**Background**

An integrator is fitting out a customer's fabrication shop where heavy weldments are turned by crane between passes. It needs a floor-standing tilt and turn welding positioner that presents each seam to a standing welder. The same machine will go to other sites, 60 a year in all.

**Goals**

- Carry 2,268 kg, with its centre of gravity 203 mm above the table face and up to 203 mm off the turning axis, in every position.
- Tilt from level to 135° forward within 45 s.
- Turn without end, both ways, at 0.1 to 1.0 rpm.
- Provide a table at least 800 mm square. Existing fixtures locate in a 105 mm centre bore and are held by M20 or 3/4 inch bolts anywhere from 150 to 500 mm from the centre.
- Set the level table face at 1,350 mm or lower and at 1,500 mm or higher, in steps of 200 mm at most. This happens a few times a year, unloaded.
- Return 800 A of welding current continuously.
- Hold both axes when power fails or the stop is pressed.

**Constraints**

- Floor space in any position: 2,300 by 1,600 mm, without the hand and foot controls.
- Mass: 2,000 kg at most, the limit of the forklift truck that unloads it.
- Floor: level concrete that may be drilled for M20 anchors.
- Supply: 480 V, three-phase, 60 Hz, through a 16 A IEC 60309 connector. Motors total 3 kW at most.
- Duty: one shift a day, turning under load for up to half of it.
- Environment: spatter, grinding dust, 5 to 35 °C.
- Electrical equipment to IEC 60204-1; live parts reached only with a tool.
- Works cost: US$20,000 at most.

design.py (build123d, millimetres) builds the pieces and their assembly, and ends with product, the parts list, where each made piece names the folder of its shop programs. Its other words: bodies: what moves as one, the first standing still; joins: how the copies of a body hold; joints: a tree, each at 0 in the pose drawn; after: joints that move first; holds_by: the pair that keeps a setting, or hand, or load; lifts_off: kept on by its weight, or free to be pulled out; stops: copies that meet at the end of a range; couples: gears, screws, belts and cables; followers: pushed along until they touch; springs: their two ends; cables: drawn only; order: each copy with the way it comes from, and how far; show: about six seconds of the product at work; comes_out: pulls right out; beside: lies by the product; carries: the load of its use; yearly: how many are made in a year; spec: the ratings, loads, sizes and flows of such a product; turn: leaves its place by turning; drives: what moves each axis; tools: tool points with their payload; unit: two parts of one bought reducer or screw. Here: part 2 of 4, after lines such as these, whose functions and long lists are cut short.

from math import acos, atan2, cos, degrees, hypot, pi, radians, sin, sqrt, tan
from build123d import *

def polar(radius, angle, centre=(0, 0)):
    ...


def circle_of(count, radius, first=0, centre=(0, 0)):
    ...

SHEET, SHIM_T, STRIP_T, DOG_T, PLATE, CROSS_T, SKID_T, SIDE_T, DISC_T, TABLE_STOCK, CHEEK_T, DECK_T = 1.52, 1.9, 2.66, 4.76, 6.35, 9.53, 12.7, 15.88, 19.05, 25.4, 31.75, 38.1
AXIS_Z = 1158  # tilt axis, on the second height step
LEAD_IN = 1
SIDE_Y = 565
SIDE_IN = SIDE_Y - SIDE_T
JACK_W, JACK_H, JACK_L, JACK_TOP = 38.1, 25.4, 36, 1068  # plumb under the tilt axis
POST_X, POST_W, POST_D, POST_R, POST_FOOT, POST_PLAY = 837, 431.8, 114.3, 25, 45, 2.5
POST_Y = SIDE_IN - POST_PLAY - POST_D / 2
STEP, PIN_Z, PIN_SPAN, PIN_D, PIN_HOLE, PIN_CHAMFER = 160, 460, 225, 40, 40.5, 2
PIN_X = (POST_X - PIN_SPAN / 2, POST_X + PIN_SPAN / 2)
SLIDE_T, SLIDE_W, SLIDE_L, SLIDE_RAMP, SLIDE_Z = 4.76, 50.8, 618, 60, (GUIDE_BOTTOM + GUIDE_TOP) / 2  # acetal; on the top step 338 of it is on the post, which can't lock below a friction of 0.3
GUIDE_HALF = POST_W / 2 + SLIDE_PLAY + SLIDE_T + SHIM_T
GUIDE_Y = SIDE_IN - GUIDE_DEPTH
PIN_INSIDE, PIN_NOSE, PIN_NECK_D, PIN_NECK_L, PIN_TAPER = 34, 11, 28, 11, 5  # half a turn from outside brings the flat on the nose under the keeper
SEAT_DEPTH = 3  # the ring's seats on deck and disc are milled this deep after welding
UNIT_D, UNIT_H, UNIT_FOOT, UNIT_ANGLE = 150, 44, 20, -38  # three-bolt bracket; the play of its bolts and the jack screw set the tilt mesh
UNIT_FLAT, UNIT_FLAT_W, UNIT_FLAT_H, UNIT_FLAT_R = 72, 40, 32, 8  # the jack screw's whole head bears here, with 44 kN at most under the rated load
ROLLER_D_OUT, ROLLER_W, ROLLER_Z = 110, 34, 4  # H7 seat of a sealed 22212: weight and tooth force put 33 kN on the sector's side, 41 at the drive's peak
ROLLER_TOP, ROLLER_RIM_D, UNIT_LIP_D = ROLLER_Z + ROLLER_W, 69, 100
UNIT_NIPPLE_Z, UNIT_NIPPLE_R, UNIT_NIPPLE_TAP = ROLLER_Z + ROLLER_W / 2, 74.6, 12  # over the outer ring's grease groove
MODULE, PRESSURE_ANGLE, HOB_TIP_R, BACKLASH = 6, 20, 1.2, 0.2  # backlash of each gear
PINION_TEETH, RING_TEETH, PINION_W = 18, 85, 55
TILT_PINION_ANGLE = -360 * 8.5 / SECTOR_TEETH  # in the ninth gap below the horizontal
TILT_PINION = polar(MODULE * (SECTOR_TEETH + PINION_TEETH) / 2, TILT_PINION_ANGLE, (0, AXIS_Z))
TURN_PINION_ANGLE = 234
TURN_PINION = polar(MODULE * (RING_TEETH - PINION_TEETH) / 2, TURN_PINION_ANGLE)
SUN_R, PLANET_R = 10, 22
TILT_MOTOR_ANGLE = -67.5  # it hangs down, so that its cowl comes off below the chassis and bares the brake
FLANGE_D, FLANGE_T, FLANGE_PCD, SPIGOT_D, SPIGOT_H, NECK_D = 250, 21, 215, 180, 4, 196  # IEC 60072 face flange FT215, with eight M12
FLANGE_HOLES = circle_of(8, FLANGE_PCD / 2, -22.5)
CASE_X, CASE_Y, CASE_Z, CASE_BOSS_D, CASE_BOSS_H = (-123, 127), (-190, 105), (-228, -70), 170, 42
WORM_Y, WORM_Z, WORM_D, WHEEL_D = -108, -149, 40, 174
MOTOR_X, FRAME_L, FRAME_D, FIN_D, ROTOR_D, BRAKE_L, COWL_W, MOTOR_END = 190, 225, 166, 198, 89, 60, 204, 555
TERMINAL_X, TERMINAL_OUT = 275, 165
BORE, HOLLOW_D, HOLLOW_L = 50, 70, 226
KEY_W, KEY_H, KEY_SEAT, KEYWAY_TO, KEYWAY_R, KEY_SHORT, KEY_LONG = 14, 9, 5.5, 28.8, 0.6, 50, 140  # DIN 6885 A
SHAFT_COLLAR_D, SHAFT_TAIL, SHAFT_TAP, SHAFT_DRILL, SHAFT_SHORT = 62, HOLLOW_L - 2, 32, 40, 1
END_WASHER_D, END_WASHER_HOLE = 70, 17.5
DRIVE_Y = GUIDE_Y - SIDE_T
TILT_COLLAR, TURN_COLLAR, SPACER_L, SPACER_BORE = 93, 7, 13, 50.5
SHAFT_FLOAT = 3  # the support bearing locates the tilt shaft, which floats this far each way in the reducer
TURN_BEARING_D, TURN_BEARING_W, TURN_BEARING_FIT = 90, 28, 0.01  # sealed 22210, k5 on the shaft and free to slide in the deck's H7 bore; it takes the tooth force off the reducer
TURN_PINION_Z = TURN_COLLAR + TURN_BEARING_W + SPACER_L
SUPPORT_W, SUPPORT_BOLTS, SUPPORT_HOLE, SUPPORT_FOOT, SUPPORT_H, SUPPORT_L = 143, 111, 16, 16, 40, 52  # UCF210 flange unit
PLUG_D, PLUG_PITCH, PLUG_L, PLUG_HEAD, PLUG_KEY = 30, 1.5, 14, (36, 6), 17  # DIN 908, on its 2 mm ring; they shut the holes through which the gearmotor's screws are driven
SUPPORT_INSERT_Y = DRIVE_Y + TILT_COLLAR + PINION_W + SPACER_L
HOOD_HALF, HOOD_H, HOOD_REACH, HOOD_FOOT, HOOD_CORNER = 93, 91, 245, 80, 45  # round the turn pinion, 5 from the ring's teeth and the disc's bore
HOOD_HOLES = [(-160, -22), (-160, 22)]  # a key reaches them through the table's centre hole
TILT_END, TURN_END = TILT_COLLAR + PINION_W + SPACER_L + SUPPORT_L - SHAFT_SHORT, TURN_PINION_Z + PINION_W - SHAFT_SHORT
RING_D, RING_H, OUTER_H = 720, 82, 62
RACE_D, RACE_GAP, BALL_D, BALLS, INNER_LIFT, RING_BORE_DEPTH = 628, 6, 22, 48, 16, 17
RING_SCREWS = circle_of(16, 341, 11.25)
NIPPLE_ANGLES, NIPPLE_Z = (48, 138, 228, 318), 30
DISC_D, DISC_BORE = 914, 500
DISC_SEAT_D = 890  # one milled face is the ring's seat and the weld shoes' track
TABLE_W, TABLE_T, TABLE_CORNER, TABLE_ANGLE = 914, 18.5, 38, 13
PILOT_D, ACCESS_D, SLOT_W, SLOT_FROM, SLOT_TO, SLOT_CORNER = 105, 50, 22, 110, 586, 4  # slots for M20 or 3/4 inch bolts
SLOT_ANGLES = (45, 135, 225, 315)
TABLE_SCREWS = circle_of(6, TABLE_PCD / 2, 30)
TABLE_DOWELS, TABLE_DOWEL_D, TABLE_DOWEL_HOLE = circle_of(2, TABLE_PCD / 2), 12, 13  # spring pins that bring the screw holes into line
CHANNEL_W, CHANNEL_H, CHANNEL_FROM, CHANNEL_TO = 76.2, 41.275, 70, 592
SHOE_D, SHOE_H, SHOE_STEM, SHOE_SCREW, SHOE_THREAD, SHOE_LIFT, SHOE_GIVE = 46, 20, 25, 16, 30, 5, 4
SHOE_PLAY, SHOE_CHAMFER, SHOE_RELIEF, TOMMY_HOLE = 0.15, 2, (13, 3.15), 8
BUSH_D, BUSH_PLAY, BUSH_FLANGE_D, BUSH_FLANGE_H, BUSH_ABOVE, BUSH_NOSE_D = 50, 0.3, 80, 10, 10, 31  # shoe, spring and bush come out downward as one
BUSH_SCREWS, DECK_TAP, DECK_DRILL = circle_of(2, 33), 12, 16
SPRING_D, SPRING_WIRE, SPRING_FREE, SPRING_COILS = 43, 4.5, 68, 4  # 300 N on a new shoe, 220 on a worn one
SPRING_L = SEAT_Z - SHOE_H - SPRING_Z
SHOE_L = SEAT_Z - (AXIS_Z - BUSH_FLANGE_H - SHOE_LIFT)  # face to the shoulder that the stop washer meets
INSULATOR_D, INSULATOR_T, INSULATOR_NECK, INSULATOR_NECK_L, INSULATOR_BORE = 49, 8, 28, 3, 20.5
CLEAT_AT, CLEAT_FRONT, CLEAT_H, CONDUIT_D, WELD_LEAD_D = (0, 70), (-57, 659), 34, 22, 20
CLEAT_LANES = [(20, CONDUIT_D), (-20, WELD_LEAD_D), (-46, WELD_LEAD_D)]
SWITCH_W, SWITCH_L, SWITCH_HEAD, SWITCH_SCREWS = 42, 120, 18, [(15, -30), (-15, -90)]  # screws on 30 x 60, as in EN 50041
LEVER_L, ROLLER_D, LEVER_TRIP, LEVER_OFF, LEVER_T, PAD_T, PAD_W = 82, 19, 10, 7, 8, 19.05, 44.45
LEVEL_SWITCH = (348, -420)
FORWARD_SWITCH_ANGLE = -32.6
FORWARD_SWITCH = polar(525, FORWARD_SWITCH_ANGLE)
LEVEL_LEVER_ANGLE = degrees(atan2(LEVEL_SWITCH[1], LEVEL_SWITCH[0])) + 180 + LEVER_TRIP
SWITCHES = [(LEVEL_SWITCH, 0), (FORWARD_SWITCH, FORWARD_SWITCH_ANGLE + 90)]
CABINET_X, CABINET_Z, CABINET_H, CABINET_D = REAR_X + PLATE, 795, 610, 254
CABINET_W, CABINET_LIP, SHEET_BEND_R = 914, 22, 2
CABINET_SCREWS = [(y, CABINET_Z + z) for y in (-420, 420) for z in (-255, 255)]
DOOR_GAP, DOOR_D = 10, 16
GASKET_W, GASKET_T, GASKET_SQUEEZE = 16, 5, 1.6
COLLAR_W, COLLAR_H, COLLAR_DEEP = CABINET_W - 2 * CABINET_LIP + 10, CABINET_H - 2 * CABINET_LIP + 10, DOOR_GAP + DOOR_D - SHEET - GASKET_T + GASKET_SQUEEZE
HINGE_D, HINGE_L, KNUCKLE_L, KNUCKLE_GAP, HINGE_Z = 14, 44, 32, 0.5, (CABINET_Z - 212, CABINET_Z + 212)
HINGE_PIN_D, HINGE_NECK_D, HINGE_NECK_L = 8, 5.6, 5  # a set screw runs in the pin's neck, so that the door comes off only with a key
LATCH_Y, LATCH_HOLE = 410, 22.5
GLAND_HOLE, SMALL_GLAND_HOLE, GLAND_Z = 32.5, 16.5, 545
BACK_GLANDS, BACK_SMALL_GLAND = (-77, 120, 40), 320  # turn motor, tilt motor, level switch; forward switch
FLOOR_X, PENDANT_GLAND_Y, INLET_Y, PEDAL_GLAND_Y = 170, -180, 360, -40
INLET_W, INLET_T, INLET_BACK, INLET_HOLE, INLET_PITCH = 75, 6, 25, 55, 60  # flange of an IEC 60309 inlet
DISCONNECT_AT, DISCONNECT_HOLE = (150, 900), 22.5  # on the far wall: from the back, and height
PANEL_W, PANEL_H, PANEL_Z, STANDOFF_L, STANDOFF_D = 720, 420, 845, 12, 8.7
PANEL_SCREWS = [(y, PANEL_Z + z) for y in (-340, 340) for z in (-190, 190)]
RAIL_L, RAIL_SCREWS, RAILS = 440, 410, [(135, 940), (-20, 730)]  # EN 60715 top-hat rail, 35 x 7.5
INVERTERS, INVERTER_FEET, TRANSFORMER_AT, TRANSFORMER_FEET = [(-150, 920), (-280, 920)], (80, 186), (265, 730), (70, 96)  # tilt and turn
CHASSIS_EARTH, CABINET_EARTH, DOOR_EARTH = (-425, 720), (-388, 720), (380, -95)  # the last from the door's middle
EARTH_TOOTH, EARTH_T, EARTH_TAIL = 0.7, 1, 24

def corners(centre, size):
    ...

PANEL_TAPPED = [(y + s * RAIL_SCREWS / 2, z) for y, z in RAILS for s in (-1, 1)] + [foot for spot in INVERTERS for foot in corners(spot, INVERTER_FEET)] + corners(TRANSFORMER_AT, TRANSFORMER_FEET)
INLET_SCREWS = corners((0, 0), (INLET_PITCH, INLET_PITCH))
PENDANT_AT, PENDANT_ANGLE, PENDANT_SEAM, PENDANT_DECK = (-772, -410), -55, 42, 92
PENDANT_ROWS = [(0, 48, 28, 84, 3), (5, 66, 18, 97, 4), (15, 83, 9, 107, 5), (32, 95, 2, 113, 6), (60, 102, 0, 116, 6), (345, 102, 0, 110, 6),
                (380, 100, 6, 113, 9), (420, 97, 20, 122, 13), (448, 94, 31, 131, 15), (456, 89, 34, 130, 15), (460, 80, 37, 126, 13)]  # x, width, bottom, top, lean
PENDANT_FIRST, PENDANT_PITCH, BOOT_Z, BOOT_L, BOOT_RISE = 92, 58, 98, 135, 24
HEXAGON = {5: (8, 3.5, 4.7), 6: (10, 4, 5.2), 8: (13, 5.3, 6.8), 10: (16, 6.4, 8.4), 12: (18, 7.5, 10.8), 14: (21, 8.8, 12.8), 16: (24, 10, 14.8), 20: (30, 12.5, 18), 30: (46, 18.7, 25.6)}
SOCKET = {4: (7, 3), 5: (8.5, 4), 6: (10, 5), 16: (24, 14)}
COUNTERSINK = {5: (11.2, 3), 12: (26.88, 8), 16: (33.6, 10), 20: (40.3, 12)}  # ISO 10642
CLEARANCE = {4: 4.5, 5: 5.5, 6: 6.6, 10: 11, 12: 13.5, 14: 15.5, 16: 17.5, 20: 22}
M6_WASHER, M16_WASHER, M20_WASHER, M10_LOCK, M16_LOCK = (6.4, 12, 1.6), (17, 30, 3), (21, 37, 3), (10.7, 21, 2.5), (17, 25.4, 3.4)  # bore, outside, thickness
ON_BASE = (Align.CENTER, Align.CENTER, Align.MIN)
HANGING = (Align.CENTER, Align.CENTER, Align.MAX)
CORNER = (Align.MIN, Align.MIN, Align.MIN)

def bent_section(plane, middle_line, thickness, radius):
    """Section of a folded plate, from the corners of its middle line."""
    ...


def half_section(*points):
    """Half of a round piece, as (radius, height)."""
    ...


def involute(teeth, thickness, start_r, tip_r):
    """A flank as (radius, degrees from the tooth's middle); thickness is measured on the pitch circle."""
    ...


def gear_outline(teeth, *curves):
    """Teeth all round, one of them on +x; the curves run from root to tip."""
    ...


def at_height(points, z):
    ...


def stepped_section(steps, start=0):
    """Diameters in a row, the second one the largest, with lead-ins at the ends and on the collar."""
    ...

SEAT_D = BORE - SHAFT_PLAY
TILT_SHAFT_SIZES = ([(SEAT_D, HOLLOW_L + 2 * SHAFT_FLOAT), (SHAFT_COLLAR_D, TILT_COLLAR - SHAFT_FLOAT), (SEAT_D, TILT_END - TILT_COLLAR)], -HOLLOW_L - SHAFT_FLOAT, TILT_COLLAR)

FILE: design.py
TURN_SHAFT_SIZES = ([(SEAT_D, SHAFT_TAIL), (SHAFT_COLLAR_D, TURN_COLLAR), (BORE + TURN_BEARING_FIT, TURN_BEARING_W), (SEAT_D, TURN_END - TURN_COLLAR - TURN_BEARING_W)], -SHAFT_TAIL, TURN_PINION_Z)


def keyseats(pinion_at):
    """Side of the shaft, middle and length of each key."""
    middle = pinion_at + PINION_W / 2 - SHAFT_SHORT / 2
    return [(1, -SHAFT_TAIL / 2, KEY_LONG), (1, middle, KEY_SHORT), (-1, middle, KEY_SHORT)]


def key_plane(side, middle):
    return Plane((side * (BORE / 2 - KEY_SEAT), 0, middle), x_dir=(0, 0, 1), z_dir=(side, 0, 0))


def pinion_shaft(steps, start, pinion_at):
    with BuildPart() as shaft:
        revolve(stepped_section(steps, start), Axis.Z)
        for side, middle, length in keyseats(pinion_at):
            with BuildSketch(key_plane(side, middle)):
                SlotOverall(length, KEY_W)
            extrude(amount=KEY_H, mode=Mode.SUBTRACT)
        for end, way in ((start, 1), (start + sum(length for _, length in steps), -1)):
            with Locations(Plane((0, 0, end), z_dir=(0, 0, way))):
                Cylinder(8, SHAFT_TAP, align=ON_BASE, mode=Mode.SUBTRACT)
                Cylinder(7, SHAFT_DRILL, align=ON_BASE, mode=Mode.SUBTRACT)
    return shaft.part


def make_tilt_shaft():
    return pinion_shaft(*TILT_SHAFT_SIZES)


def make_turn_shaft():
    return pinion_shaft(*TURN_SHAFT_SIZES)


def make_pinion_hood():
    """It keeps fingers and spatter from the turn pinion. Its lid lies on z = 0, and x points from the pinion to the ring's teeth."""
    middle, relief, turn_axis = HOOD_HALF - SHEET / 2, SHEET + SHEET_BEND_R + 1, (-hypot(*TURN_PINION), 0)
    wall_end = sqrt(HOOD_REACH ** 2 - HOOD_HALF ** 2) + turn_axis[0]
    with BuildPart() as hood:
        line = [(HOOD_HALF, SHEET / 2), (-middle, SHEET / 2), (-middle, HOOD_H - SHEET / 2), (-HOOD_HALF - HOOD_FOOT, HOOD_H - SHEET / 2)]
        extrude(bent_section(Plane.XZ, line, SHEET, SHEET_BEND_R), HOOD_HALF - relief, both=True)
        chamfer(hood.edges().filter_by(Axis.Z).group_by(Axis.X)[0], HOOD_CORNER)
        line = [(-middle, HOOD_H - 1), (-middle, SHEET / 2), (middle, SHEET / 2), (middle, HOOD_H - 1)]
        extrude(bent_section(Plane.YZ.offset(relief - HOOD_HALF), line, SHEET, SHEET_BEND_R), wall_end + HOOD_HALF - relief, dir=(1, 0, 0))
        with Locations(turn_axis):
            Cylinder(HOOD_REACH, HOOD_H, align=ON_BASE, mode=Mode.INTERSECT)
        with Locations(*HOOD_HOLES):
            Hole(CLEARANCE[6] / 2)
    return hood.part


def make_shaft_spacer():
    with BuildPart() as spacer:
        Cylinder(SHAFT_COLLAR_D / 2, SPACER_L, align=ON_BASE)
        Hole(SPACER_BORE / 2)
    return spacer.part


def make_end_washer():
    with BuildPart() as washer:
        Cylinder(END_WASHER_D / 2, CROSS_T, align=ON_BASE)
        Hole(END_WASHER_HOLE / 2)
    return washer.part


def make_key(length):
    with BuildPart() as key:
        with BuildSketch():
            SlotOverall(length, KEY_W)
        extrude(amount=KEY_H)
        chamfer(key.edges().group_by(Axis.Z)[-1], KEYWAY_R)
    return key.part


# ======== Table

def make_table_plate():
    with BuildPart() as table:
        with BuildSketch():
            RectangleRounded(TABLE_W, TABLE_W, TABLE_CORNER)
            Circle(PILOT_D / 2, mode=Mode.SUBTRACT)
            with Locations(*TABLE_SCREWS):
                Circle(ACCESS_D / 2, mode=Mode.SUBTRACT)
            with PolarLocations((SLOT_FROM + SLOT_TO) / 2, len(SLOT_ANGLES), SLOT_ANGLES[0]):
                RectangleRounded(SLOT_TO - SLOT_FROM, SLOT_W, SLOT_CORNER, mode=Mode.SUBTRACT)
        extrude(amount=TABLE_T)
    return table.part


def make_table_channel():
    """Under each slot: it stiffens the plate and leaves room for the clamping nuts."""
    with BuildPart() as channel:
        with BuildSketch(Plane.YZ.offset(CHANNEL_FROM)):
            Rectangle(CHANNEL_W, CHANNEL_H, align=(Align.CENTER, Align.MIN))
            with Locations((0, PLATE)):
                Rectangle(CHANNEL_W - 2 * PLATE, CHANNEL_H, align=(Align.CENTER, Align.MIN), mode=Mode.SUBTRACT)
        extrude(amount=CHANNEL_TO - CHANNEL_FROM)
    return channel.part


def make_table_disc():
    with BuildPart() as disc:
        Cylinder(DISC_D / 2, DISC_T, align=ON_BASE)
        Hole(DISC_BORE / 2)
        Cylinder(DISC_SEAT_D / 2, SEAT_DEPTH, align=ON_BASE, mode=Mode.SUBTRACT)
        with Locations(*TABLE_DOWELS):
            Hole(TABLE_DOWEL_HOLE / 2)
        with Locations(*at_height(TABLE_SCREWS, DISC_T)):
            CounterSinkHole(CLEARANCE[20] / 2, COUNTERSINK[20][0] / 2, counter_sink_angle=90)
    return disc.part


# ======== Weld return

STEM_R, RELIEF_R, RELIEF_Z, SHOE_END = (SHOE_STEM - SHOE_PLAY) / 2, SHOE_RELIEF[0] / 2, -SHOE_L - SHOE_RELIEF[1], -SHOE_L - SHOE_THREAD
SHOE_SECTION = [(0, 0), (SHOE_D / 2 - SHOE_CHAMFER, 0), (SHOE_D / 2, -SHOE_CHAMFER), (SHOE_D / 2, -SHOE_H), (STEM_R, -SHOE_H), (STEM_R, -SHOE_L), (RELIEF_R, -SHOE_L), (RELIEF_R, RELIEF_Z),
                (SHOE_SCREW / 2, RELIEF_Z), (SHOE_SCREW / 2, SHOE_END + LEAD_IN), (SHOE_SCREW / 2 - LEAD_IN, SHOE_END), (0, SHOE_END)]
BUSH_SEAT, BUSH_R = DECK_T + BUSH_ABOVE, (BUSH_D - BUSH_PLAY) / 2
BUSH_TOP = BUSH_SEAT + SPRING_L - SHOE_GIVE
BUSH_SECTION = [(SHOE_STEM / 2, BUSH_TOP), (BUSH_NOSE_D / 2, BUSH_TOP), (BUSH_NOSE_D / 2, BUSH_SEAT), (BUSH_R - LEAD_IN, BUSH_SEAT), (BUSH_R, BUSH_SEAT - LEAD_IN), (BUSH_R, 0),
                (BUSH_FLANGE_D / 2, 0), (BUSH_FLANGE_D / 2, -BUSH_FLANGE_H), (SHOE_STEM / 2, -BUSH_FLANGE_H)]


def make_weld_shoe():
    with BuildPart() as shoe:
        revolve(half_section(*SHOE_SECTION), Axis.Z)
        with Locations(Plane((0, 0, -SHOE_H / 2), z_dir=(0, 1, 0))):
            Hole(TOMMY_HOLE / 2)  # a bar holds the shoe while its nut is tightened
    return shoe.part


def make_shoe_bush():
    with BuildPart() as bush:
        revolve(half_section(*BUSH_SECTION), Axis.Z)
        with Locations(*BUSH_SCREWS):
            Hole(CLEARANCE[6] / 2)
    return bush.part


def make_stud_insulator():
    with BuildPart() as insulator:
        Cylinder(INSULATOR_D / 2, INSULATOR_T, align=ON_BASE)
        Cylinder(INSULATOR_NECK / 2, INSULATOR_NECK_L, align=HANGING)
        Hole(INSULATOR_BORE / 2)
    return insulator.part


def make_shoe_spring():
    with BuildPart() as spring:
        Cylinder(SPRING_D / 2, SPRING_L, align=ON_BASE)
        Hole(SPRING_D / 2 - SPRING_WIRE)
    return spring.part


LUG_T, LUG_W, LUG_PALM, LUG_END, LUG_BARREL_Z, LUG_NUT_H = 5, 36, 36, 76, 11, 16.4


def make_cable_lug(screw):
    with BuildPart() as lug:
        with BuildSketch():
            with Locations((LUG_PALM / 2, 0)):
                SlotOverall(LUG_PALM + LUG_W, LUG_W)
        extrude(amount=LUG_T)
        with Locations(Plane((LUG_PALM, 0, LUG_BARREL_Z), z_dir=(1, 0, 0))):
            Cylinder(WELD_LEAD_D / 2, LUG_END - LUG_PALM, align=ON_BASE)
        Hole((screw + 1) / 2)
    return lug.part


def make_cable_cleat():
    first, last = CLEAT_LANES[0][0], CLEAT_LANES[-1][0]
    with BuildPart() as cleat:
        with BuildSketch():
            with Locations((0, -(first + last) / 2)):
                RectangleRounded(30, first - last + 36, 5)
        extrude(amount=CLEAT_H)
        Hole(CLEARANCE[6] / 2)
        with BuildSketch(Plane.YZ):
            for lane, diameter in CLEAT_LANES:
                with Locations((-lane, CLEAT_H / 2)):
                    Circle(diameter / 2)
        extrude(amount=20, both=True, mode=Mode.SUBTRACT)
    return cleat.part


# ======== Cabinet

WRAP_H = CABINET_H - 2 * SHEET


def make_cabinet_wrap():
    half, front = (CABINET_W - SHEET) / 2, CABINET_D - SHEET / 2
    lip = CABINET_W / 2 - CABINET_LIP
    with BuildPart() as wrap:
        line = [(-lip, front), (-half, front), (-half, SHEET / 2), (half, SHEET / 2), (half, front), (lip, front)]
        extrude(bent_section(Plane.XZ.offset(-CABINET_Z), line, SHEET, SHEET_BEND_R), WRAP_H / 2, both=True)
        with BuildSketch():
            for places, diameter in [(CABINET_SCREWS + [CHASSIS_EARTH], CLEARANCE[6]), ([CABINET_EARTH], 6), (PANEL_SCREWS, STANDOFF_D),
                                     ([(y, GLAND_Z) for y in BACK_GLANDS], GLAND_HOLE), ([(BACK_SMALL_GLAND, GLAND_Z)], SMALL_GLAND_HOLE)]:
                with Locations(*places):
                    Circle(diameter / 2)
        extrude(amount=SHEET, mode=Mode.SUBTRACT)
        with Locations(Plane((CABINET_W / 2, DISCONNECT_AT[1], DISCONNECT_AT[0]), z_dir=(1, 0, 0))):
            Cylinder(DISCONNECT_HOLE / 2, 4 * SHEET, mode=Mode.SUBTRACT)
    return wrap.part


def cabinet_end(holes):
    """Top or floor: x across the cabinet, y from its back, the lip toward +z."""
    front, lip = CABINET_D - SHEET / 2, CABINET_W / 2 - CABINET_LIP - 0.5
    with BuildPart() as end:
        extrude(bent_section(Plane.YZ, [(0, SHEET / 2), (front, SHEET / 2), (front, CABINET_LIP)], SHEET, SHEET_BEND_R), lip, both=True)
        with BuildSketch():
            RectangleRounded(CABINET_W, CABINET_D, SHEET + SHEET_BEND_R, align=(Align.CENTER, Align.MIN))
            with Locations((0, CABINET_D)):
                Rectangle(2 * lip + 4, 12, mode=Mode.SUBTRACT)  # bend reliefs; the seam's weld closes them
        extrude(amount=SHEET)
        for place, diameter in holes:
            with Locations(place):
                Hole(diameter / 2)
    return end.part


def make_cabinet_top():
    return cabinet_end([])


def make_cabinet_floor():
    inlet = [((-INLET_Y, FLOOR_X), INLET_HOLE)] + [((x - INLET_Y, y + FLOOR_X), CLEARANCE[5]) for x, y in INLET_SCREWS]
    return cabinet_end([((-PENDANT_GLAND_Y, FLOOR_X), GLAND_HOLE), ((-PEDAL_GLAND_Y, FLOOR_X), SMALL_GLAND_HOLE), *inlet])


def make_cabinet_door():
    relief = SHEET + SHEET_BEND_R + 1
    with BuildPart() as door:
        for plane, across, along in ((Plane.XZ, CABINET_W, CABINET_H), (Plane.YZ, CABINET_H, CABINET_W)):
            half = (across - SHEET) / 2
            line = [(-half, DOOR_D), (-half, SHEET / 2), (half, SHEET / 2), (half, DOOR_D)]
            extrude(bent_section(plane, line, SHEET, SHEET_BEND_R), along / 2 - relief, both=True)
        with Locations((-LATCH_Y, 0)):
            Hole(LATCH_HOLE / 2)
        with Locations(DOOR_EARTH):
            Hole(3)
    return door.part


def make_mounting_panel():
    with BuildPart() as panel:
        with BuildSketch():
            with Locations((0, PANEL_Z)):
                RectangleRounded(PANEL_W, PANEL_H, 8)
        extrude(amount=PLATE)
        with Locations(*PANEL_SCREWS):
            Hole(CLEARANCE[6] / 2)
        with Locations(*PANEL_TAPPED):
            Hole(2)
    return panel.part


def make_door_collar():
    """Half of the rim that stands round the opening and bites into the gasket."""
    half = (COLLAR_H - STRIP_T) / 2
    with BuildPart() as collar:
        line = [(-half, COLLAR_W / 2), (-half, STRIP_T / 2), (half, STRIP_T / 2), (half, COLLAR_W / 2)]
        extrude(bent_section(Plane.XZ, line, STRIP_T, 2 * SHEET_BEND_R), COLLAR_DEEP / 2, both=True)
    return collar.part


def make_door_gasket():
    with BuildPart() as gasket:
        with BuildSketch():
            RectangleRounded(COLLAR_W + GASKET_W, COLLAR_H + GASKET_W, 10)
            RectangleRounded(COLLAR_W - GASKET_W, COLLAR_H - GASKET_W, 1, mode=Mode.SUBTRACT)
        extrude(amount=GASKET_T)
    return gasket.part


def make_hinge_middle():
    with BuildPart() as middle:
        Cylinder(HINGE_D / 2, HINGE_L)
        with Locations((-26, 3, -HINGE_L / 2)):
            Box(26, 6, HINGE_L, align=CORNER)
        Hole(HINGE_PIN_D / 2 + 0.05)
        with Locations(Plane((0, 0, 0), z_dir=(0, -1, 0))):
            Cylinder(2, HINGE_D, align=ON_BASE, mode=Mode.SUBTRACT)
    return middle.part


def make_hinge_knuckle():
    with BuildPart() as knuckle:
        Cylinder(HINGE_D / 2, KNUCKLE_L, align=ON_BASE)
        with Locations((0, 3, 0)):
            Box(22, 6, KNUCKLE_L, align=CORNER)
        Hole(HINGE_PIN_D / 2 + 0.05)
    return knuckle.part


def make_hinge_pin():
    r, neck, half, top = HINGE_PIN_D / 2, HINGE_NECK_D / 2, HINGE_NECK_L / 2, HINGE_L / 2 + KNUCKLE_L
    with BuildPart() as pin:
        revolve(half_section((0, -top - 4), (r - LEAD_IN, -top - 4), (r, -top - 2), (r, -half), (neck, -half), (neck, half), (r, half), (r, top), (r + 2, top), (r + 1, top + 3), (0, top + 3)), Axis.Z)
    return pin.part


LATCH_GRIP, LATCH_SQUARE, LATCH_TAP, CAM_T = DOOR_D + DOOR_GAP + SHEET, 8, 14, 4


def make_latch_housing():
    with BuildPart() as housing:
        revolve(half_section((6.05, -5), (13, -5), (15, 0), (11, 0), (11, LATCH_GRIP - 0.1), (6.05, LATCH_GRIP - 0.1)), Axis.Z)
    return housing.part


def make_latch_knob():
    with BuildPart() as knob:
        revolve(half_section((0, -9), (9, -9), (9, -5), (6, -5), (6, LATCH_GRIP), (0, LATCH_GRIP)), Axis.Z)
        with Locations((0, 0, -9)):
            Box(2, 18, 2.5, align=ON_BASE, mode=Mode.SUBTRACT)  # it takes a screwdriver to open the cabinet
        with Locations((0, 0, LATCH_GRIP)):
            Box(LATCH_SQUARE, LATCH_SQUARE, CAM_T - 0.5, align=ON_BASE)
        with Locations((0, 0, LATCH_GRIP + CAM_T)):
            Hole(3, LATCH_TAP)
    return knob.part


def make_latch_cam():
    with BuildPart() as cam:
        with BuildSketch(Plane.XY.offset(CAM_T - 1)) as outline:
            with Locations((-11, 0)):
                SlotOverall(50, 26)
        extrude(amount=1)
        extrude(outline.sketch, 1 - CAM_T, taper=66)  # the ramp that draws the door in
        Box(LATCH_SQUARE + 0.1, LATCH_SQUARE + 0.1, CAM_T, align=ON_BASE, mode=Mode.SUBTRACT)
    return cam.part


def make_din_rail():
    with BuildPart() as rail:
        with BuildSketch(Plane.YZ):
            Polygon((-17.5, 7.5), (-17.5, 6.5), (-13.5, 6.5), (-13.5, 0), (13.5, 0), (13.5, 6.5), (17.5, 6.5), (17.5, 7.5), (12.5, 7.5), (12.5, 1), (-12.5, 1), (-12.5, 7.5), align=None)
        extrude(amount=RAIL_L / 2, both=True)
        with Locations(*circle_of(2, RAIL_SCREWS / 2)):
            Hole(CLEARANCE[4] / 2)
    return rail.part


def make_rail_unit(width, height, depth, poles):
    """Switchgear that clips on the rail: a body, a raised front, and a row of screw terminals at each end."""
    with BuildPart() as unit:
        with Locations((0, 0, 3)):
            Box(width, height, 0.7 * depth, align=ON_BASE)
            Box(width, 0.55 * height, depth, align=ON_BASE)
        Box(width, 31, 7.5, align=ON_BASE, mode=Mode.SUBTRACT)
        with Locations((0, 0, 6.5)):
            Box(width, 35, 1, align=ON_BASE, mode=Mode.SUBTRACT)
        with Locations((0, 0, 3 + 0.7 * depth)):
            with GridLocations(width / poles, 0.78 * height, poles, 2):
                Cylinder(min(3.5, 0.35 * width / poles), 6, align=HANGING, mode=Mode.SUBTRACT)
    return unit.part


INVERTER = (100, 170, 150)
TRANSFORMER = (96, 74, 88)
FOOT_T = 3


def make_inverter():
    with BuildPart() as inverter:
        Box(INVERTER[0], INVERTER_FEET[1] + 16, FOOT_T, align=ON_BASE)
        Box(*INVERTER, align=ON_BASE)
        chamfer(inverter.edges().group_by(Axis.Z)[-1], 5)
        with Locations((0, 35, INVERTER[2])):
            Box(60, 70, 4, align=ON_BASE)  # keypad
        with Locations((0, 0, 8)):
            with GridLocations(9, 0, 10, 1):
                Box(5, INVERTER[1], 36, align=ON_BASE, mode=Mode.SUBTRACT)  # heat sink
        with Locations(*corners((0, 0), INVERTER_FEET)):
            Hole(CLEARANCE[4] / 2)
    return inverter.part


def make_transformer():
    width, height, depth = TRANSFORMER
    with BuildPart() as transformer:
        Box(width, TRANSFORMER_FEET[1] + 16, FOOT_T, align=ON_BASE)
        Box(width, 40, depth, align=ON_BASE)  # core
        with BuildSketch(Plane.XZ):
            with Locations((0, depth / 2)):
                RectangleRounded(58, 58, 12)  # windings
        extrude(amount=height / 2, both=True)
        with Locations((0, 0, depth)):
            Box(70, 30, 16, align=ON_BASE)  # fused terminals
        with Locations(*corners((0, 0), TRANSFORMER_FEET)):
            Hole(CLEARANCE[4] / 2)
    return transformer.part


def make_disconnect():
    with BuildPart() as switch:
        with Locations((0, 0, -SHEET)):
            Box(60, 70, 62, align=HANGING)
            Cylinder(11, 14, align=HANGING, mode=Mode.SUBTRACT)
    return switch.part


def make_disconnect_handle():
    with BuildPart() as handle:
        revolve(half_section((0, -12), (11, -12), (11, 0), (33, 0), (33, 6), (24, 12), (0, 12)), Axis.Z)
        with BuildSketch(Plane.XY.offset(12)):
            SlotOverall(56, 14, rotation=90)
        extrude(amount=20)
    return handle.part


def make_gland(thread, across, length, bore, neck):
    with BuildPart() as gland:
        Cylinder(thread / 2, neck, align=HANGING)
        with BuildSketch():
            RegularPolygon(across / 2, 6, major_radius=False)
        extrude(amount=0.16 * length)
        revolve(half_section((0, 0), (0.48 * across, 0), (0.48 * across, 0.8 * length), (0.38 * across, length), (0, length)), Axis.Z)
        Hole(bore / 2)
    return gland.part


def make_lock_nut(thread, across, height):
    with BuildPart() as nut:
        with BuildSketch():
            RegularPolygon(across / 2, 6, major_radius=False)
        extrude(amount=height)
        Hole(thread / 2)
    return nut.part


def make_mains_inlet():  # IEC 60309, 16 A, three poles and earth
    with BuildPart() as inlet:
        with BuildSketch():
            RectangleRounded(INLET_W, INLET_W, 6)
        extrude(amount=INLET_T)
        revolve(half_section((0, -INLET_BACK), (25, -INLET_BACK), (25, 56), (22, 56), (22, 20), (0, 20)), Axis.Z)
        with Locations(*at_height(circle_of(4, 13), 20)):
            Cylinder(2.5, 30, align=ON_BASE)
        with Locations(*INLET_SCREWS):
            Hole(CLEARANCE[5] / 2)
    return inlet.part


def make_earth_terminal():
    with BuildPart() as terminal:
        with BuildSketch():
            Circle(6)
            Rectangle(6, EARTH_TAIL, align=(Align.CENTER, Align.MAX))
        extrude(amount=EARTH_T)
        with Locations(Plane((0, -EARTH_TAIL, 3.2), z_dir=(0, 1, 0))):
            Cylinder(3, 10, align=ON_BASE)
        Hole(M6_WASHER[0] / 2)
    return terminal.part


# ======== Bought units

def make_support_housing():
    with BuildPart() as housing:
        with BuildSketch():
            RectangleRounded(SUPPORT_W, SUPPORT_W, 16, rotation=45)
        extrude(amount=SUPPORT_FOOT)
        revolve(half_section((0, 0), (58, 0), (58, SUPPORT_H - 6), (52, SUPPORT_H), (0, SUPPORT_H)), Axis.Z)
        revolve(half_section((0, 0), (42, 0), (42, 7), (31.1, 7), (31.1, 10.9), (38.1, 10.9), (38.1, 33), (31.1, 33), (31.1, SUPPORT_H), (0, SUPPORT_H)), Axis.Z, mode=Mode.SUBTRACT)
        with Locations(*circle_of(4, SUPPORT_BOLTS / sqrt(2))):
            Hole(SUPPORT_HOLE / 2)
    return housing.part


def make_support_insert():
    foot, r = SUPPORT_INSERT_Y - SIDE_Y, SHAFT_COLLAR_D / 2
    with BuildPart() as insert:
        revolve(half_section((BORE / 2, foot), (r, foot), (r, 11), (38, 11), (38, 32.9), (r, 32.9), (r, foot + SUPPORT_L), (BORE / 2, foot + SUPPORT_L)), Axis.Z)
    return insert.part


def make_roller_inner(bore_d, rim_d, outside_d, width):  # with its rollers
    bore, rim, race = bore_d / 2, rim_d / 2, outside_d / 2 - 5
    with BuildPart() as ring:
        revolve(half_section((bore + LEAD_IN, 0), (rim, 0), (rim, 3), (race, 3), (race, width - 3), (rim, width - 3), (rim, width), (bore + LEAD_IN, width), (bore, width - LEAD_IN), (bore, LEAD_IN)), Axis.Z)
    return ring.part

def make_roller_outer(rim_d, outside_d, width):  # with its seals
    r, lip, race, seal = outside_d / 2, rim_d / 2 + 0.1, outside_d / 2 - 4.95, outside_d / 2 - 7
    with BuildPart() as ring:
        revolve(half_section((seal, 0), (r - LEAD_IN, 0), (r, LEAD_IN), (r, width - LEAD_IN), (r - LEAD_IN, width), (seal, width), (seal, width - 1), (lip, width - 1), (lip, width - 2.9), (race, width - 2.9),
                             (race, 2.9), (lip, 2.9), (lip, 1), (seal, 1)), Axis.Z)
    return ring.part


RACE_Z = (INNER_LIFT + OUTER_H) / 2


def make_outer_ring():
    inside, outside = (RACE_D + RACE_GAP) / 2, RING_D / 2
    with BuildPart() as ring:
        with BuildSketch(Plane.XZ):
            Polygon((inside, 0), (outside - LEAD_IN, 0), (outside, LEAD_IN), (outside, OUTER_H - LEAD_IN), (outside - LEAD_IN, OUTER_H), (inside, OUTER_H), align=None)
            with Locations((RACE_D / 2, RACE_Z)):
                Circle(BALL_D / 2 + 0.05, mode=Mode.SUBTRACT)
            with Locations((inside, OUTER_H - 2), (inside, INNER_LIFT + 3)):
                Rectangle(RACE_GAP - 0.2, 3)  # lip seals
        revolve(axis=Axis.Z)
        with Locations(*at_height(RING_SCREWS, OUTER_H)):
            CounterBoreHole(CLEARANCE[16] / 2, 13, RING_BORE_DEPTH)
        for angle in NIPPLE_ANGLES:
            with Locations(Plane((*polar(outside, angle), NIPPLE_Z), z_dir=(*polar(1, angle), 0))):
                Cylinder(4, 20, mode=Mode.SUBTRACT)
    return ring.part


RING_TAP = 36


def make_inner_ring():
    outside, pitch_r = (RACE_D - RACE_GAP) / 2, MODULE * RING_TEETH / 2
    with BuildPart() as ring:
        with BuildSketch(Plane.XZ):
            Polygon((0, INNER_LIFT), (outside, INNER_LIFT), (outside, RING_H), (0, RING_H), align=None)
            with Locations((RACE_D / 2, RACE_Z)):
                Circle(BALL_D / 2 + 0.05, mode=Mode.SUBTRACT)
        revolve(axis=Axis.Z)
        with BuildSketch():  # the teeth are shortened to 0.8 module, to clear the pinion's roots
            add(gear_outline(RING_TEETH, involute(RING_TEETH, pi * MODULE / 2 + BACKLASH, pitch_r - 0.8 * MODULE, pitch_r + 1.25 * MODULE)), rotation=TURN_PINION_ANGLE - TABLE_ANGLE)
        extrude(amount=RING_H, mode=Mode.SUBTRACT)
        with Locations(*at_height(TABLE_SCREWS, RING_H)):
            Hole(10, RING_TAP)
        with Locations(*at_height(TABLE_DOWELS, RING_H)):
            Hole(TABLE_DOWEL_D / 2, 15)
    return ring.part


def make_ring_balls():
    with BuildPart() as cage:
        revolve(half_section((RACE_D / 2 - 1, RACE_Z - 4), (RACE_D / 2 + 1, RACE_Z - 4), (RACE_D / 2 + 1, RACE_Z + 4), (RACE_D / 2 - 1, RACE_Z + 4)), Axis.Z)
        with Locations((0, 0, RACE_Z)):
            with PolarLocations(RACE_D / 2, BALLS, 180 / BALLS):
                Sphere(BALL_D / 2)
    return cage.part


def make_grease_nipple():  # DIN 71412 A, M8 x 1
    with BuildPart() as nipple:
        revolve(half_section((0, -6), (4, -6), (4, 0), (2.5, 4), (2.5, 7), (3.25, 8.5), (2, 11), (0, 11)), Axis.Z)
        with BuildSketch():
            RegularPolygon(4.5, 6, major_radius=False)
        extrude(amount=3.5)
    return nipple.part


WORM_AXIS = Axis((0, WORM_Y, WORM_Z), (1, 0, 0))
FRAME_END = MOTOR_X + FRAME_L
OIL_PLUG, COWL_R, COWL_SEAM = (-35, WORM_Z + 8), 45, 72


def worm_plane(x):
    return Plane((x, WORM_Y, WORM_Z), x_dir=(0, 1, 0), z_dir=(1, 0, 0))


def worm_section(*points):
    """Half of a round part on the worm's axis, as (x, radius)."""
    with BuildSketch(Plane((0, WORM_Y, WORM_Z))) as section:
        Polygon(*points, align=None)
    return section.sketch


def make_reducer_case():
    (x0, x1), (y0, y1), (z0, z1) = CASE_X, CASE_Y, CASE_Z
    with BuildPart() as case:
        with BuildSketch(Plane.XY.offset(z0)) as plan:
            with Locations((x0, y0)):
                Rectangle(x1 - x0, y1 - y0, align=CORNER[:2])
            fillet(plan.vertices(), 14)
        extrude(amount=z1 - z0)
        fillet(case.edges().group_by(Axis.Z)[0], 12)
        fillet(case.edges().group_by(Axis.Z)[-1], 6)
        revolve(half_section((0, z0 - CASE_BOSS_H), (CASE_BOSS_D / 2 - 4, z0 - CASE_BOSS_H), (CASE_BOSS_D / 2, z0), (NECK_D / 2, z1), (NECK_D / 2, -FLANGE_T), (FLANGE_D / 2, -FLANGE_T), (FLANGE_D / 2, 0),
                             (SPIGOT_D / 2 - 0.03, 0), (SPIGOT_D / 2 - 0.03, SPIGOT_H - LEAD_IN), (SPIGOT_D / 2 - LEAD_IN, SPIGOT_H), (0, SPIGOT_H)), Axis.Z)
        revolve(worm_section((x0 - 5, 0), (x0 - 5, 44), (x0 - 2, 47), (x0 - 2, 56), (x0, 58), (x1, 58), (x1, 76), (MOTOR_X - 12, 82), (MOTOR_X - 12, 95), (MOTOR_X, 95), (MOTOR_X, 0)), WORM_AXIS)
        with BuildSketch(Plane.YZ.offset(x0)):  # ribs and oil plug on the front
            with Locations((-22, z0 + 38), (22, z0 + 38), (66, z0 + 38)):
                RectangleRounded(24, 58, 8)
            with Locations((22, z0 + 66)):
                RectangleRounded(128, 8, 3)
            with Locations(OIL_PLUG):
                Circle(11)
                RegularPolygon(4, 6, major_radius=False, mode=Mode.SUBTRACT)
        extrude(amount=-5)
        with BuildSketch(worm_plane(x0 - 5)):  # seam of the worm's end cap
            Circle(40)
            Circle(38, mode=Mode.SUBTRACT)
        extrude(amount=2, mode=Mode.SUBTRACT)
        with BuildSketch(Plane.XZ.offset(-y0)):  # foot pads
            with Locations((x0 + 36, WORM_Z), (x1 - 36, WORM_Z)):
                RectangleRounded(44, z1 - z0 - 18, 10)
            with Locations(((x0 + x1) / 2, z0 + 38)):  # and the web between them
                Rectangle(x1 - x0 - 72, 58)
            with Locations(*corners(((x0 + x1) / 2, WORM_Z), (x1 - x0 - 72, 96))):
                Circle(7, mode=Mode.SUBTRACT)
        extrude(amount=6)
        seat, wheel = HOLLOW_D / 2 + 0.05, WHEEL_D / 2 + 5
        revolve(half_section((0, z0 - CASE_BOSS_H), (48, z0 - CASE_BOSS_H), (48, 4 - HOLLOW_L), (seat, 4 - HOLLOW_L), (seat, WORM_Z - 30.1), (48, WORM_Z - 30.1), (wheel, WORM_Z - 24), (wheel, WORM_Z + 24),
                             (48, WORM_Z + 30.1), (seat, WORM_Z + 30.1), (seat, SPIGOT_H), (0, SPIGOT_H)), Axis.Z, mode=Mode.SUBTRACT)
        revolve(worm_section((-106, 0), (-106, 15.05), (-70.1, 15.05), (-70.1, 27), (70.1, 27), (70.1, 15.05), (134, 15.05), (134, 56), (MOTOR_X, 56), (MOTOR_X, 0)), WORM_AXIS, mode=Mode.SUBTRACT)
        with Locations(*FLANGE_HOLES):
            Cylinder(6, FLANGE_T, align=HANGING, mode=Mode.SUBTRACT)
    return case.part


def make_reducer_output():  # hollow shaft and bronze worm wheel
    shaft, wheel = HOLLOW_D / 2, WHEEL_D / 2
    with BuildPart() as output:
        revolve(half_section((BORE / 2, -HOLLOW_L), (shaft, -HOLLOW_L), (shaft, WORM_Z - 30), (46, WORM_Z - 30), (46, WORM_Z - 18), (wheel, WORM_Z - 18), (wheel, WORM_Z + 18),
                             (46, WORM_Z + 18), (46, WORM_Z + 30), (shaft, WORM_Z + 30), (shaft, 0), (BORE / 2 + LEAD_IN, 0), (BORE / 2, -LEAD_IN)), Axis.Z)
        Box(KEYWAY_TO, KEY_W, HOLLOW_L, align=(Align.MIN, Align.CENTER, Align.MAX), mode=Mode.SUBTRACT)
    return output.part


def make_reducer_worm():  # with the planet carrier of the first stage
    with BuildPart() as worm:
        revolve(worm_section((-105, 0), (-105, 15), (-70, 15), (-70, WORM_D / 2), (70, WORM_D / 2), (70, 15), (136, 15), (136, 50), (150, 50), (150, 0)), WORM_AXIS)
        with BuildSketch(worm_plane(150)):
            with PolarLocations(SUN_R + PLANET_R, 3):
                Circle(PLANET_R - 0.5)
        extrude(amount=26)
    return worm.part


def make_motor_stator():
    with BuildPart() as stator:
        revolve(worm_section((MOTOR_X, 0), (MOTOR_X, 95), (MOTOR_X + 12, 95), (MOTOR_X + 12, FRAME_D / 2), (FRAME_END - 12, FRAME_D / 2), (FRAME_END - 12, FIN_D / 2), (FRAME_END, FIN_D / 2), (FRAME_END, 0)), WORM_AXIS)
        with BuildSketch(worm_plane(MOTOR_X + 12)):
            with PolarLocations((FRAME_D + FIN_D) / 4 - 1, 28):
                Rectangle((FIN_D - FRAME_D) / 2 + 1, 4)
        extrude(amount=FRAME_L - 24)
        with BuildSketch(Plane((TERMINAL_X, WORM_Y + 50, WORM_Z), x_dir=(1, 0, 0), z_dir=(0, 1, 0))):  # terminal box, with the brake's rectifier
            RectangleRounded(120, 110, 10)
        extrude(amount=85)
        with Locations(Plane((TERMINAL_X, WORM_Y + 135, WORM_Z), z_dir=(0, 1, 0))):
            Cylinder(17, TERMINAL_OUT - 135, align=ON_BASE)
        revolve(worm_section((MOTOR_X, 0), (MOTOR_X, 12.05), (MOTOR_X + 19.9, 12.05), (MOTOR_X + 19.9, 62), (MOTOR_X + 50, 62), (MOTOR_X + 50, ROTOR_D / 2 + 0.5), (FRAME_END - 50, ROTOR_D / 2 + 0.5),
                             (FRAME_END - 50, 62), (FRAME_END - 19.9, 62), (FRAME_END - 19.9, 12.05), (FRAME_END, 12.05), (FRAME_END, 0)), WORM_AXIS, mode=Mode.SUBTRACT)
    return stator.part


def make_motor_rotor():  # with its sun gear, brake disc and fan
    fan = FRAME_END + BRAKE_L + 12
    with BuildPart() as rotor:
        revolve(worm_section((152, 0), (152, SUN_R), (180, SUN_R), (180, 12), (MOTOR_X + 20, 12), (MOTOR_X + 20, 16), (MOTOR_X + 48, 16), (MOTOR_X + 48, ROTOR_D / 2), (FRAME_END - 48, ROTOR_D / 2), (FRAME_END - 48, 16), (FRAME_END - 20, 16),
                             (FRAME_END - 20, 12), (FRAME_END + 2, 12), (FRAME_END + 2, 52), (FRAME_END + 10, 52), (FRAME_END + 10, 12), (fan, 12), (fan, 78), (fan + 3, 78), (fan + 3, 22), (fan + 36, 22), (fan + 36, 0)), WORM_AXIS)
        with BuildSketch(worm_plane(fan + 3)):
            with PolarLocations(48, 7):
                Rectangle(58, 3)
        extrude(amount=30)
    return rotor.part


def make_motor_brake():  # spring-applied
    with BuildPart() as brake:
        revolve(worm_section((FRAME_END, 56), (FRAME_END, 66), (FRAME_END + BRAKE_L, 66), (FRAME_END + BRAKE_L, 15), (FRAME_END + 10.3, 15), (FRAME_END + 10.3, 56)), WORM_AXIS)
    return brake.part


def make_fan_cowl():
    with BuildPart() as cowl:
        with BuildSketch(worm_plane(FRAME_END - 12)):
            RectangleRounded(COWL_W, COWL_W, COWL_R)
        extrude(amount=MOTOR_END - FRAME_END + 12)
        chamfer(cowl.edges().group_by(Axis.X)[-1], 16)
        revolve(worm_section((FRAME_END - 12, 0), (FRAME_END - 12, FIN_D / 2), (MOTOR_END - 18, FIN_D / 2), (MOTOR_END - 2, FIN_D / 2 - 16), (MOTOR_END - 2, 0)), WORM_AXIS, mode=Mode.SUBTRACT)
        with BuildSketch(worm_plane(MOTOR_END)):
            with PolarLocations(54, 24):
                SlotOverall(52, 5)
        extrude(amount=-2, mode=Mode.SUBTRACT)
        with BuildSketch(worm_plane(MOTOR_END)):  # vents in the four bevels
            with PolarLocations(COWL_W / 2 - 7, 4):
                with GridLocations(0, 12, 1, 7):
                    Rectangle(18, 6)
        extrude(amount=-14, mode=Mode.SUBTRACT)
        with BuildSketch(worm_plane(MOTOR_END - COWL_SEAM)):  # seam between the fan's cap and the brake's band
            Rectangle(COWL_W + 2, COWL_W + 2)
            RectangleRounded(COWL_W - 2, COWL_W - 2, COWL_R - 1, mode=Mode.SUBTRACT)
        extrude(amount=2, mode=Mode.SUBTRACT)
    return cowl.part


SWITCH_PORT, SWITCH_TAP = SWITCH_HEAD - SWITCH_L, 12


def make_limit_switch():
    with BuildPart() as switch:
        with BuildSketch():
            with Locations((0, SWITCH_HEAD - SWITCH_L / 2)):
                RectangleRounded(SWITCH_W, SWITCH_L, 4)
        extrude(amount=SWITCH_W)
        with Locations((0, 0, SWITCH_W)):
            Hole(4.05, 20)
        with BuildSketch(Plane.XY.offset(SWITCH_W)):  # seams of the head and round the cover's screws
            with Locations((0, -SWITCH_HEAD)):
                Rectangle(SWITCH_W, 1.5)
            with Locations(*SWITCH_SCREWS):
                Circle(4.5)
                Circle(3.5, mode=Mode.SUBTRACT)
                Rectangle(7.5, 1)
        extrude(amount=-1.5, mode=Mode.SUBTRACT)
        with Locations(*SWITCH_SCREWS):
            Cylinder(2.5, SWITCH_TAP, align=ON_BASE, mode=Mode.SUBTRACT)
        with Locations(Plane((0, SWITCH_PORT, SWITCH_W / 2), z_dir=(0, 1, 0))):
            Cylinder(8, 11, align=ON_BASE, mode=Mode.SUBTRACT)
    return switch.part


def make_switch_lever():
    with BuildPart() as lever:
        Cylinder(4, 19, align=HANGING)
        Cylinder(9, LEVER_OFF + LEVER_T, align=ON_BASE)
        with BuildSketch(Plane.XY.offset(LEVER_OFF)):
            Rectangle(LEVER_L, 10, align=(Align.MIN, Align.CENTER))
            with Locations((LEVER_L, 0)):
                Circle(ROLLER_D / 2)
        extrude(amount=LEVER_T)
    return lever.part


ELBOW_DROP, ELBOW_LEG, ELBOW_ANGLE = 40, 46, 40


def make_conduit_elbow():
    way = (sin(radians(ELBOW_ANGLE)), 0, cos(radians(ELBOW_ANGLE)))
    with BuildPart() as elbow:
        Cylinder(8, 8, align=HANGING)
        Cylinder(14, ELBOW_DROP, align=ON_BASE)
        with Locations((0, 0, ELBOW_DROP)):
            Sphere(16)
        leg = Plane((0, 0, ELBOW_DROP), x_dir=(0, 1, 0), z_dir=way)
        with Locations(leg):
            Cylinder(14.5, ELBOW_LEG, align=ON_BASE)
        for plane, length in ((Plane.XY, 9), (leg.offset(ELBOW_LEG - 18), 18)):
            with BuildSketch(plane):
                RegularPolygon(16.5, 6, major_radius=False)
            extrude(amount=length)
    return elbow.part


def pendant_shell():
    """Widest at the seam; both halves lean in from it."""
    with BuildPart() as shell:
        for x, width, bottom, top, lean in PENDANT_ROWS:
            with BuildSketch(Plane.YZ.offset(x)) as row:
                side = [(width / 2 - 0.1 * (PENDANT_SEAM - bottom), bottom), (width / 2, PENDANT_SEAM), (width / 2 - lean, top)]
                Polygon(*side, *[(-y, z) for y, z in reversed(side)], align=None)
                fillet(row.vertices().group_by(Axis.Y)[-1], 14)
                fillet(row.vertices().group_by(Axis.Y)[0], 4)
        loft(ruled=True)
    return shell.part


PENDANT_L = PENDANT_ROWS[-1][0]
CONTROLS = [PENDANT_FIRST + k * PENDANT_PITCH for k in range(5)]
BOOT = Plane((PENDANT_L, 0, BOOT_Z), x_dir=(0, 1, 0), z_dir=(cos(radians(BOOT_RISE)), 0, sin(radians(BOOT_RISE))))


def make_pendant_front():
    with BuildPart() as front:
        add(pendant_shell())
        split(bisect_by=Plane.XY.offset(PENDANT_SEAM))
        with BuildSketch(Plane.XY.offset(PENDANT_DECK)):  # the guarded recess
            with Locations(((CONTROLS[0] + CONTROLS[-1]) / 2, 0)):
                RectangleRounded(CONTROLS[-1] - CONTROLS[0] + 84, 66, 20)
        extrude(amount=40, taper=-14, mode=Mode.SUBTRACT)
        with BuildSketch(Plane.XZ):  # open sides at the knob and the stop
            Polygon((CONTROLS[3] - 18, PENDANT_DECK + 2), (CONTROLS[4] + 14, PENDANT_DECK + 2), (CONTROLS[4] + 44, PENDANT_DECK + 36), (CONTROLS[3] - 44, PENDANT_DECK + 36), align=None)
        extrude(amount=60, both=True, mode=Mode.SUBTRACT)
        with Locations((CONTROLS[4], 0, PENDANT_DECK)):
            Cylinder(21, 10, align=ON_BASE)
        with Locations((PENDANT_L + 20, 0, PENDANT_SEAM)):  # hanging eye
            Cylinder(24, 8, align=ON_BASE)
            with Locations((4, 0)):
                Cylinder(9, 8, align=ON_BASE, mode=Mode.SUBTRACT)
            with Locations((2, 0, 8)):  # coring pockets round its hole
                with PolarLocations(16.5, 7, -120, 280):
                    Cylinder(2.5, 4, align=HANGING, mode=Mode.SUBTRACT)
    return front.part


def make_pendant_back():
    with BuildPart() as back:
        add(pendant_shell())
        split(bisect_by=Plane.XY.offset(PENDANT_SEAM), keep=Keep.BOTTOM)
        with BuildSketch(Plane.XZ):  # finger grips
            with Locations(*[(92 + 34 * k, -14) for k in (0, 1, 2, 4, 5, 6, 7)]):
                Circle(20)
        extrude(amount=60, both=True, mode=Mode.SUBTRACT)
        with Locations(*[(x, y, 0) for x in (45, 194, 362) for y in (-43, 43)]):  # screw wells
            Cylinder(5, 16, align=ON_BASE, mode=Mode.SUBTRACT)
    return back.part


def make_pendant_ring():
    with BuildPart() as ring:
        Torus(18, 1.2, rotation=(0, 90, 0))
    return ring.part


def make_pendant_boot():
    with BuildPart() as boot:
        steps = [(27, -10), (27, 14), (24, 16), (21, 62), (20, 62), (19, 84), (18, 84), (17.5, 102), (16.5, 102), (16, 120), (15, 120), (14.5, BOOT_L)]
        with BuildSketch(Plane(BOOT.origin, x_dir=BOOT.x_dir, z_dir=-BOOT.y_dir)):
            Polygon((0, -10), *steps, (0, BOOT_L), align=None)
        revolve(axis=Axis(BOOT.origin, BOOT.z_dir))
        split(bisect_by=Plane.YZ.offset(PENDANT_L))
    return boot.part


def make_pendant_button(length, halves=False):
    with BuildPart() as button:
        with BuildSketch():
            RectangleRounded(42, length, 20)
        extrude(amount=16)
        fillet(button.edges().group_by(Axis.Z)[-1], 4)
        if halves:
            with Locations((0, 0, 16)):
                Box(42, 2, 5, align=HANGING, mode=Mode.SUBTRACT)
    return button.part


def make_stop_bar():
    with BuildPart() as bar:
        with BuildSketch():
            RectangleRounded(34, 16, 4)
        extrude(amount=8)
    return bar.part


def make_knob_bezel():
    with BuildPart() as bezel:
        revolve(half_section((0, 0), (20, 0), (20, 12), (17, 16), (0, 16)), Axis.Z)
    return bezel.part


def make_speed_knob():
    with BuildPart() as knob:
        revolve(half_section((0, 0), (15, 0), (14, 6), (8, 7), (7, 38), (5, 40), (0, 40)), Axis.Z)
    return knob.part


def make_stop_mushroom():
    with BuildPart() as mushroom:
        Cylinder(21, 48, align=ON_BASE)
        fillet(mushroom.edges().group_by(Axis.Z)[-1], 6)
    return mushroom.part


def make_foot_switch():  # with its guard
    with BuildPart() as pedal:
        with BuildSketch(Plane.YZ) as hood:
            Rectangle(130, 110, align=(Align.CENTER, Align.MIN))
            fillet(hood.vertices().group_by(Axis.Y)[-1], 25)
        extrude(amount=90, both=True)
        offset(amount=-5, openings=pedal.faces().sort_by(Axis.X)[-1])
        with BuildSketch(Plane.XZ):
            Polygon((-86, 4), (70, 4), (70, 22), (-86, 48), align=None)
        extrude(amount=42, both=True)
    return pedal.part


# ======== Standard fasteners

def hexagon(across, z=0):
    with BuildSketch(Plane.XY.offset(z)) as outline:
        RegularPolygon(across / 2, 6, major_radius=False)
    return outline.sketch


def shank_section(d, length, *head):
    return half_section((0, -length), (d / 2 - 0.6, -length), (d / 2, 0.6 - length), *head)


def make_hex_bolt(d, length):
    across, height, _ = HEXAGON[d]
    with BuildPart() as bolt:
        extrude(hexagon(across), height)
        revolve(half_section((across / 2, height), (0.6 * across, height), (0.6 * across, height - 0.06 * across)), Axis.Z, mode=Mode.SUBTRACT)
        revolve(shank_section(d, length, (d / 2, 0), (0, 0)), Axis.Z)
    return bolt.part


def make_cap_screw(d, length):
    head, key = SOCKET[d]
    with BuildPart() as screw:
        revolve(shank_section(d, length, (d / 2, 0), (head / 2, 0), (head / 2, 0.9 * d), (head / 2 - 0.1 * d, d), (0, d)), Axis.Z)
        extrude(hexagon(key, d), -0.55 * d, mode=Mode.SUBTRACT)
    return screw.part


def make_countersunk_screw(d, length):
    head, key = COUNTERSINK[d]
    with BuildPart() as screw:
        revolve(shank_section(d, length, (d / 2, (d - head) / 2), (head / 2, 0), (0, 0)), Axis.Z)
        extrude(hexagon(key), -0.33 * d, mode=Mode.SUBTRACT)
    return screw.part


def make_button_screw(d, length):
    with BuildPart() as screw:
        revolve(shank_section(d, length, (d / 2, 0), (0.875 * d, 0), (0.875 * d, 0.08 * d), (0.795 * d, 0.22 * d), (0.35 * d, 0.55 * d), (0, 0.55 * d)), Axis.Z)
        extrude(hexagon(0.6 * d, 0.55 * d), -0.35 * d, mode=Mode.SUBTRACT)
    return screw.part


def make_screw_plug():
    head, height = PLUG_HEAD
    with BuildPart() as plug:
        revolve(shank_section(PLUG_D, PLUG_L, (PLUG_D / 2, 0), (head / 2, 0), (head / 2, height), (0, height)), Axis.Z)
        extrude(hexagon(PLUG_KEY, height), -9, mode=Mode.SUBTRACT)
    return plug.part


def make_pull_dowel(d, length, oversize):
    """With a thread in its head, by which it is drawn."""
    with BuildPart() as dowel:
        Cylinder((d + oversize) / 2, length, align=HANGING)
        chamfer(dowel.edges().filter_by(GeomType.CIRCLE), d / 10)
        Hole(d / 4, d)
    return dowel.part


def make_set_screw(d, length):
    with BuildPart() as screw:
        revolve(shank_section(d, length, (d / 2, 0), (0, 0)), Axis.Z)
        extrude(hexagon(d / 2), -0.39 * d, mode=Mode.SUBTRACT)
    return screw.part


def make_spring_pin(d, wall, length):
    with BuildPart() as pin:
        Cylinder(d / 2, length, align=ON_BASE)
        chamfer(pin.edges().filter_by(GeomType.CIRCLE), wall / 3)
        Hole(d / 2 - wall)
        Box(d, 0.5, length, align=(Align.MIN, Align.CENTER, Align.MIN), mode=Mode.SUBTRACT)
    return pin.part


def make_clinch_stud(d, length):
    with BuildPart() as stud:
        Cylinder(d / 2, length, align=ON_BASE)
        chamfer(stud.edges().sort_by(Axis.Z)[-1], d / 10)
    return stud.part


def make_insert_nut(d):
    across, _, height = HEXAGON[d]
    with BuildPart() as nut:
        extrude(hexagon(across), height)
        Cylinder(0.47 * across, height + 0.3 * d, align=ON_BASE)
        Hole(d / 2)
    return nut.part


def make_washer(bore, outside, thickness):
    with BuildPart() as washer:
        Cylinder(outside / 2, thickness, align=ON_BASE)
        Hole(bore / 2)
    return washer.part


# ======== Places

X, Y, Z = Vector(1, 0, 0), Vector(0, 1, 0), Vector(0, 0, 1)


def place(origin, z_dir=Z, x_dir=None):
    return Location(Plane(origin, x_dir=x_dir, z_dir=z_dir))


def along(y, spot=(0, 0), angle=0, way=-1):
    """On a plate that stands along the skids, at (x, z), turned by angle as seen from the near side; its z points to way * y."""
    u, v = polar(1, angle)
    return place((spot[0], y, spot[1]), way * Y, (u, 0, v))


def across(x, spot=(0, 0), way=1):
    """On a plate that stands across the skids, at (y, z); its z points to way * x."""
    return place((x, *spot), way * X, way * Y)


def from_axis(spot):
    return (spot[0], spot[1] + AXIS_Z)


SIDES = (-1, 1)
TILT_AXIS = (0, AXIS_Z)
TILT_DRIVE = along(DRIVE_Y, TILT_PINION, TILT_MOTOR_ANGLE, way=1)
TURN_DRIVE = Location((*TURN_PINION, AXIS_Z))
TILT_SHAFT = along(DRIVE_Y, TILT_PINION, TILT_PINION_ANGLE, way=1)
TURN_SHAFT = TURN_DRIVE * Rot(0, 0, TURN_PINION_ANGLE)
DRIVES, SHAFTS = (TILT_DRIVE, TURN_DRIVE), ((TILT_SHAFT, TILT_COLLAR), (TURN_SHAFT, TURN_PINION_Z))
SHAFT_ENDS = [shaft * end for shaft, top, foot in ((TILT_SHAFT, TILT_END, -HOLLOW_L - SHAFT_FLOAT), (TURN_SHAFT, TURN_END, -HOLLOW_L)) for end in (Pos(0, 0, top + SHAFT_SHORT), Pos(0, 0, foot) * Rot(180, 0, 0))]
TABLE = Rot(0, 0, TABLE_ANGLE)
UNITS = [along(s * SIDE_Y, TILT_AXIS, UNIT_ANGLE, s) for s in SIDES]
ROLLERS = [unit * Pos(0, 0, ROLLER_Z) for unit in UNITS]
LOCKS = [along(s * (SIDE_Y + ROLLER_TOP), TILT_AXIS, 180, s) for s in SIDES]
UNIT_NIPPLES = [unit * place((-UNIT_NIPPLE_R, 0, UNIT_NIPPLE_Z), -X) for unit in UNITS]
PINS = [place((x, s * (GUIDE_Y - PIN_INSIDE), PIN_Z), s * Y, -s * X) for s in SIDES for x in PIN_X]
SHIMS = [place((POST_X + end * GUIDE_HALF, s * POST_Y, SLIDE_Z), -end * X, Z) for s in SIDES for end in SIDES]
JACKS = [(0, s * (SIDE_Y + JACK_L / 2)) for s in SIDES]
JACK_SEAT = AXIS_Z - UNIT_FLAT - HEXAGON[12][1]
SWITCH_PLACES = [along(SIDE_IN - lift, from_axis(spot), angle) for (spot, angle), lift in zip(SWITCHES, (0, PAD_T))]
LEVERS = [along(SIDE_IN - SWITCH_W, from_axis(LEVEL_SWITCH), LEVEL_LEVER_ANGLE), along(SIDE_IN - PAD_T - SWITCH_W, from_axis(FORWARD_SWITCH), FORWARD_SWITCH_ANGLE + 180)]
SWITCH_PORTS = [switch * place((0, SWITCH_PORT, SWITCH_W / 2), -Y, X) for switch in SWITCH_PLACES]
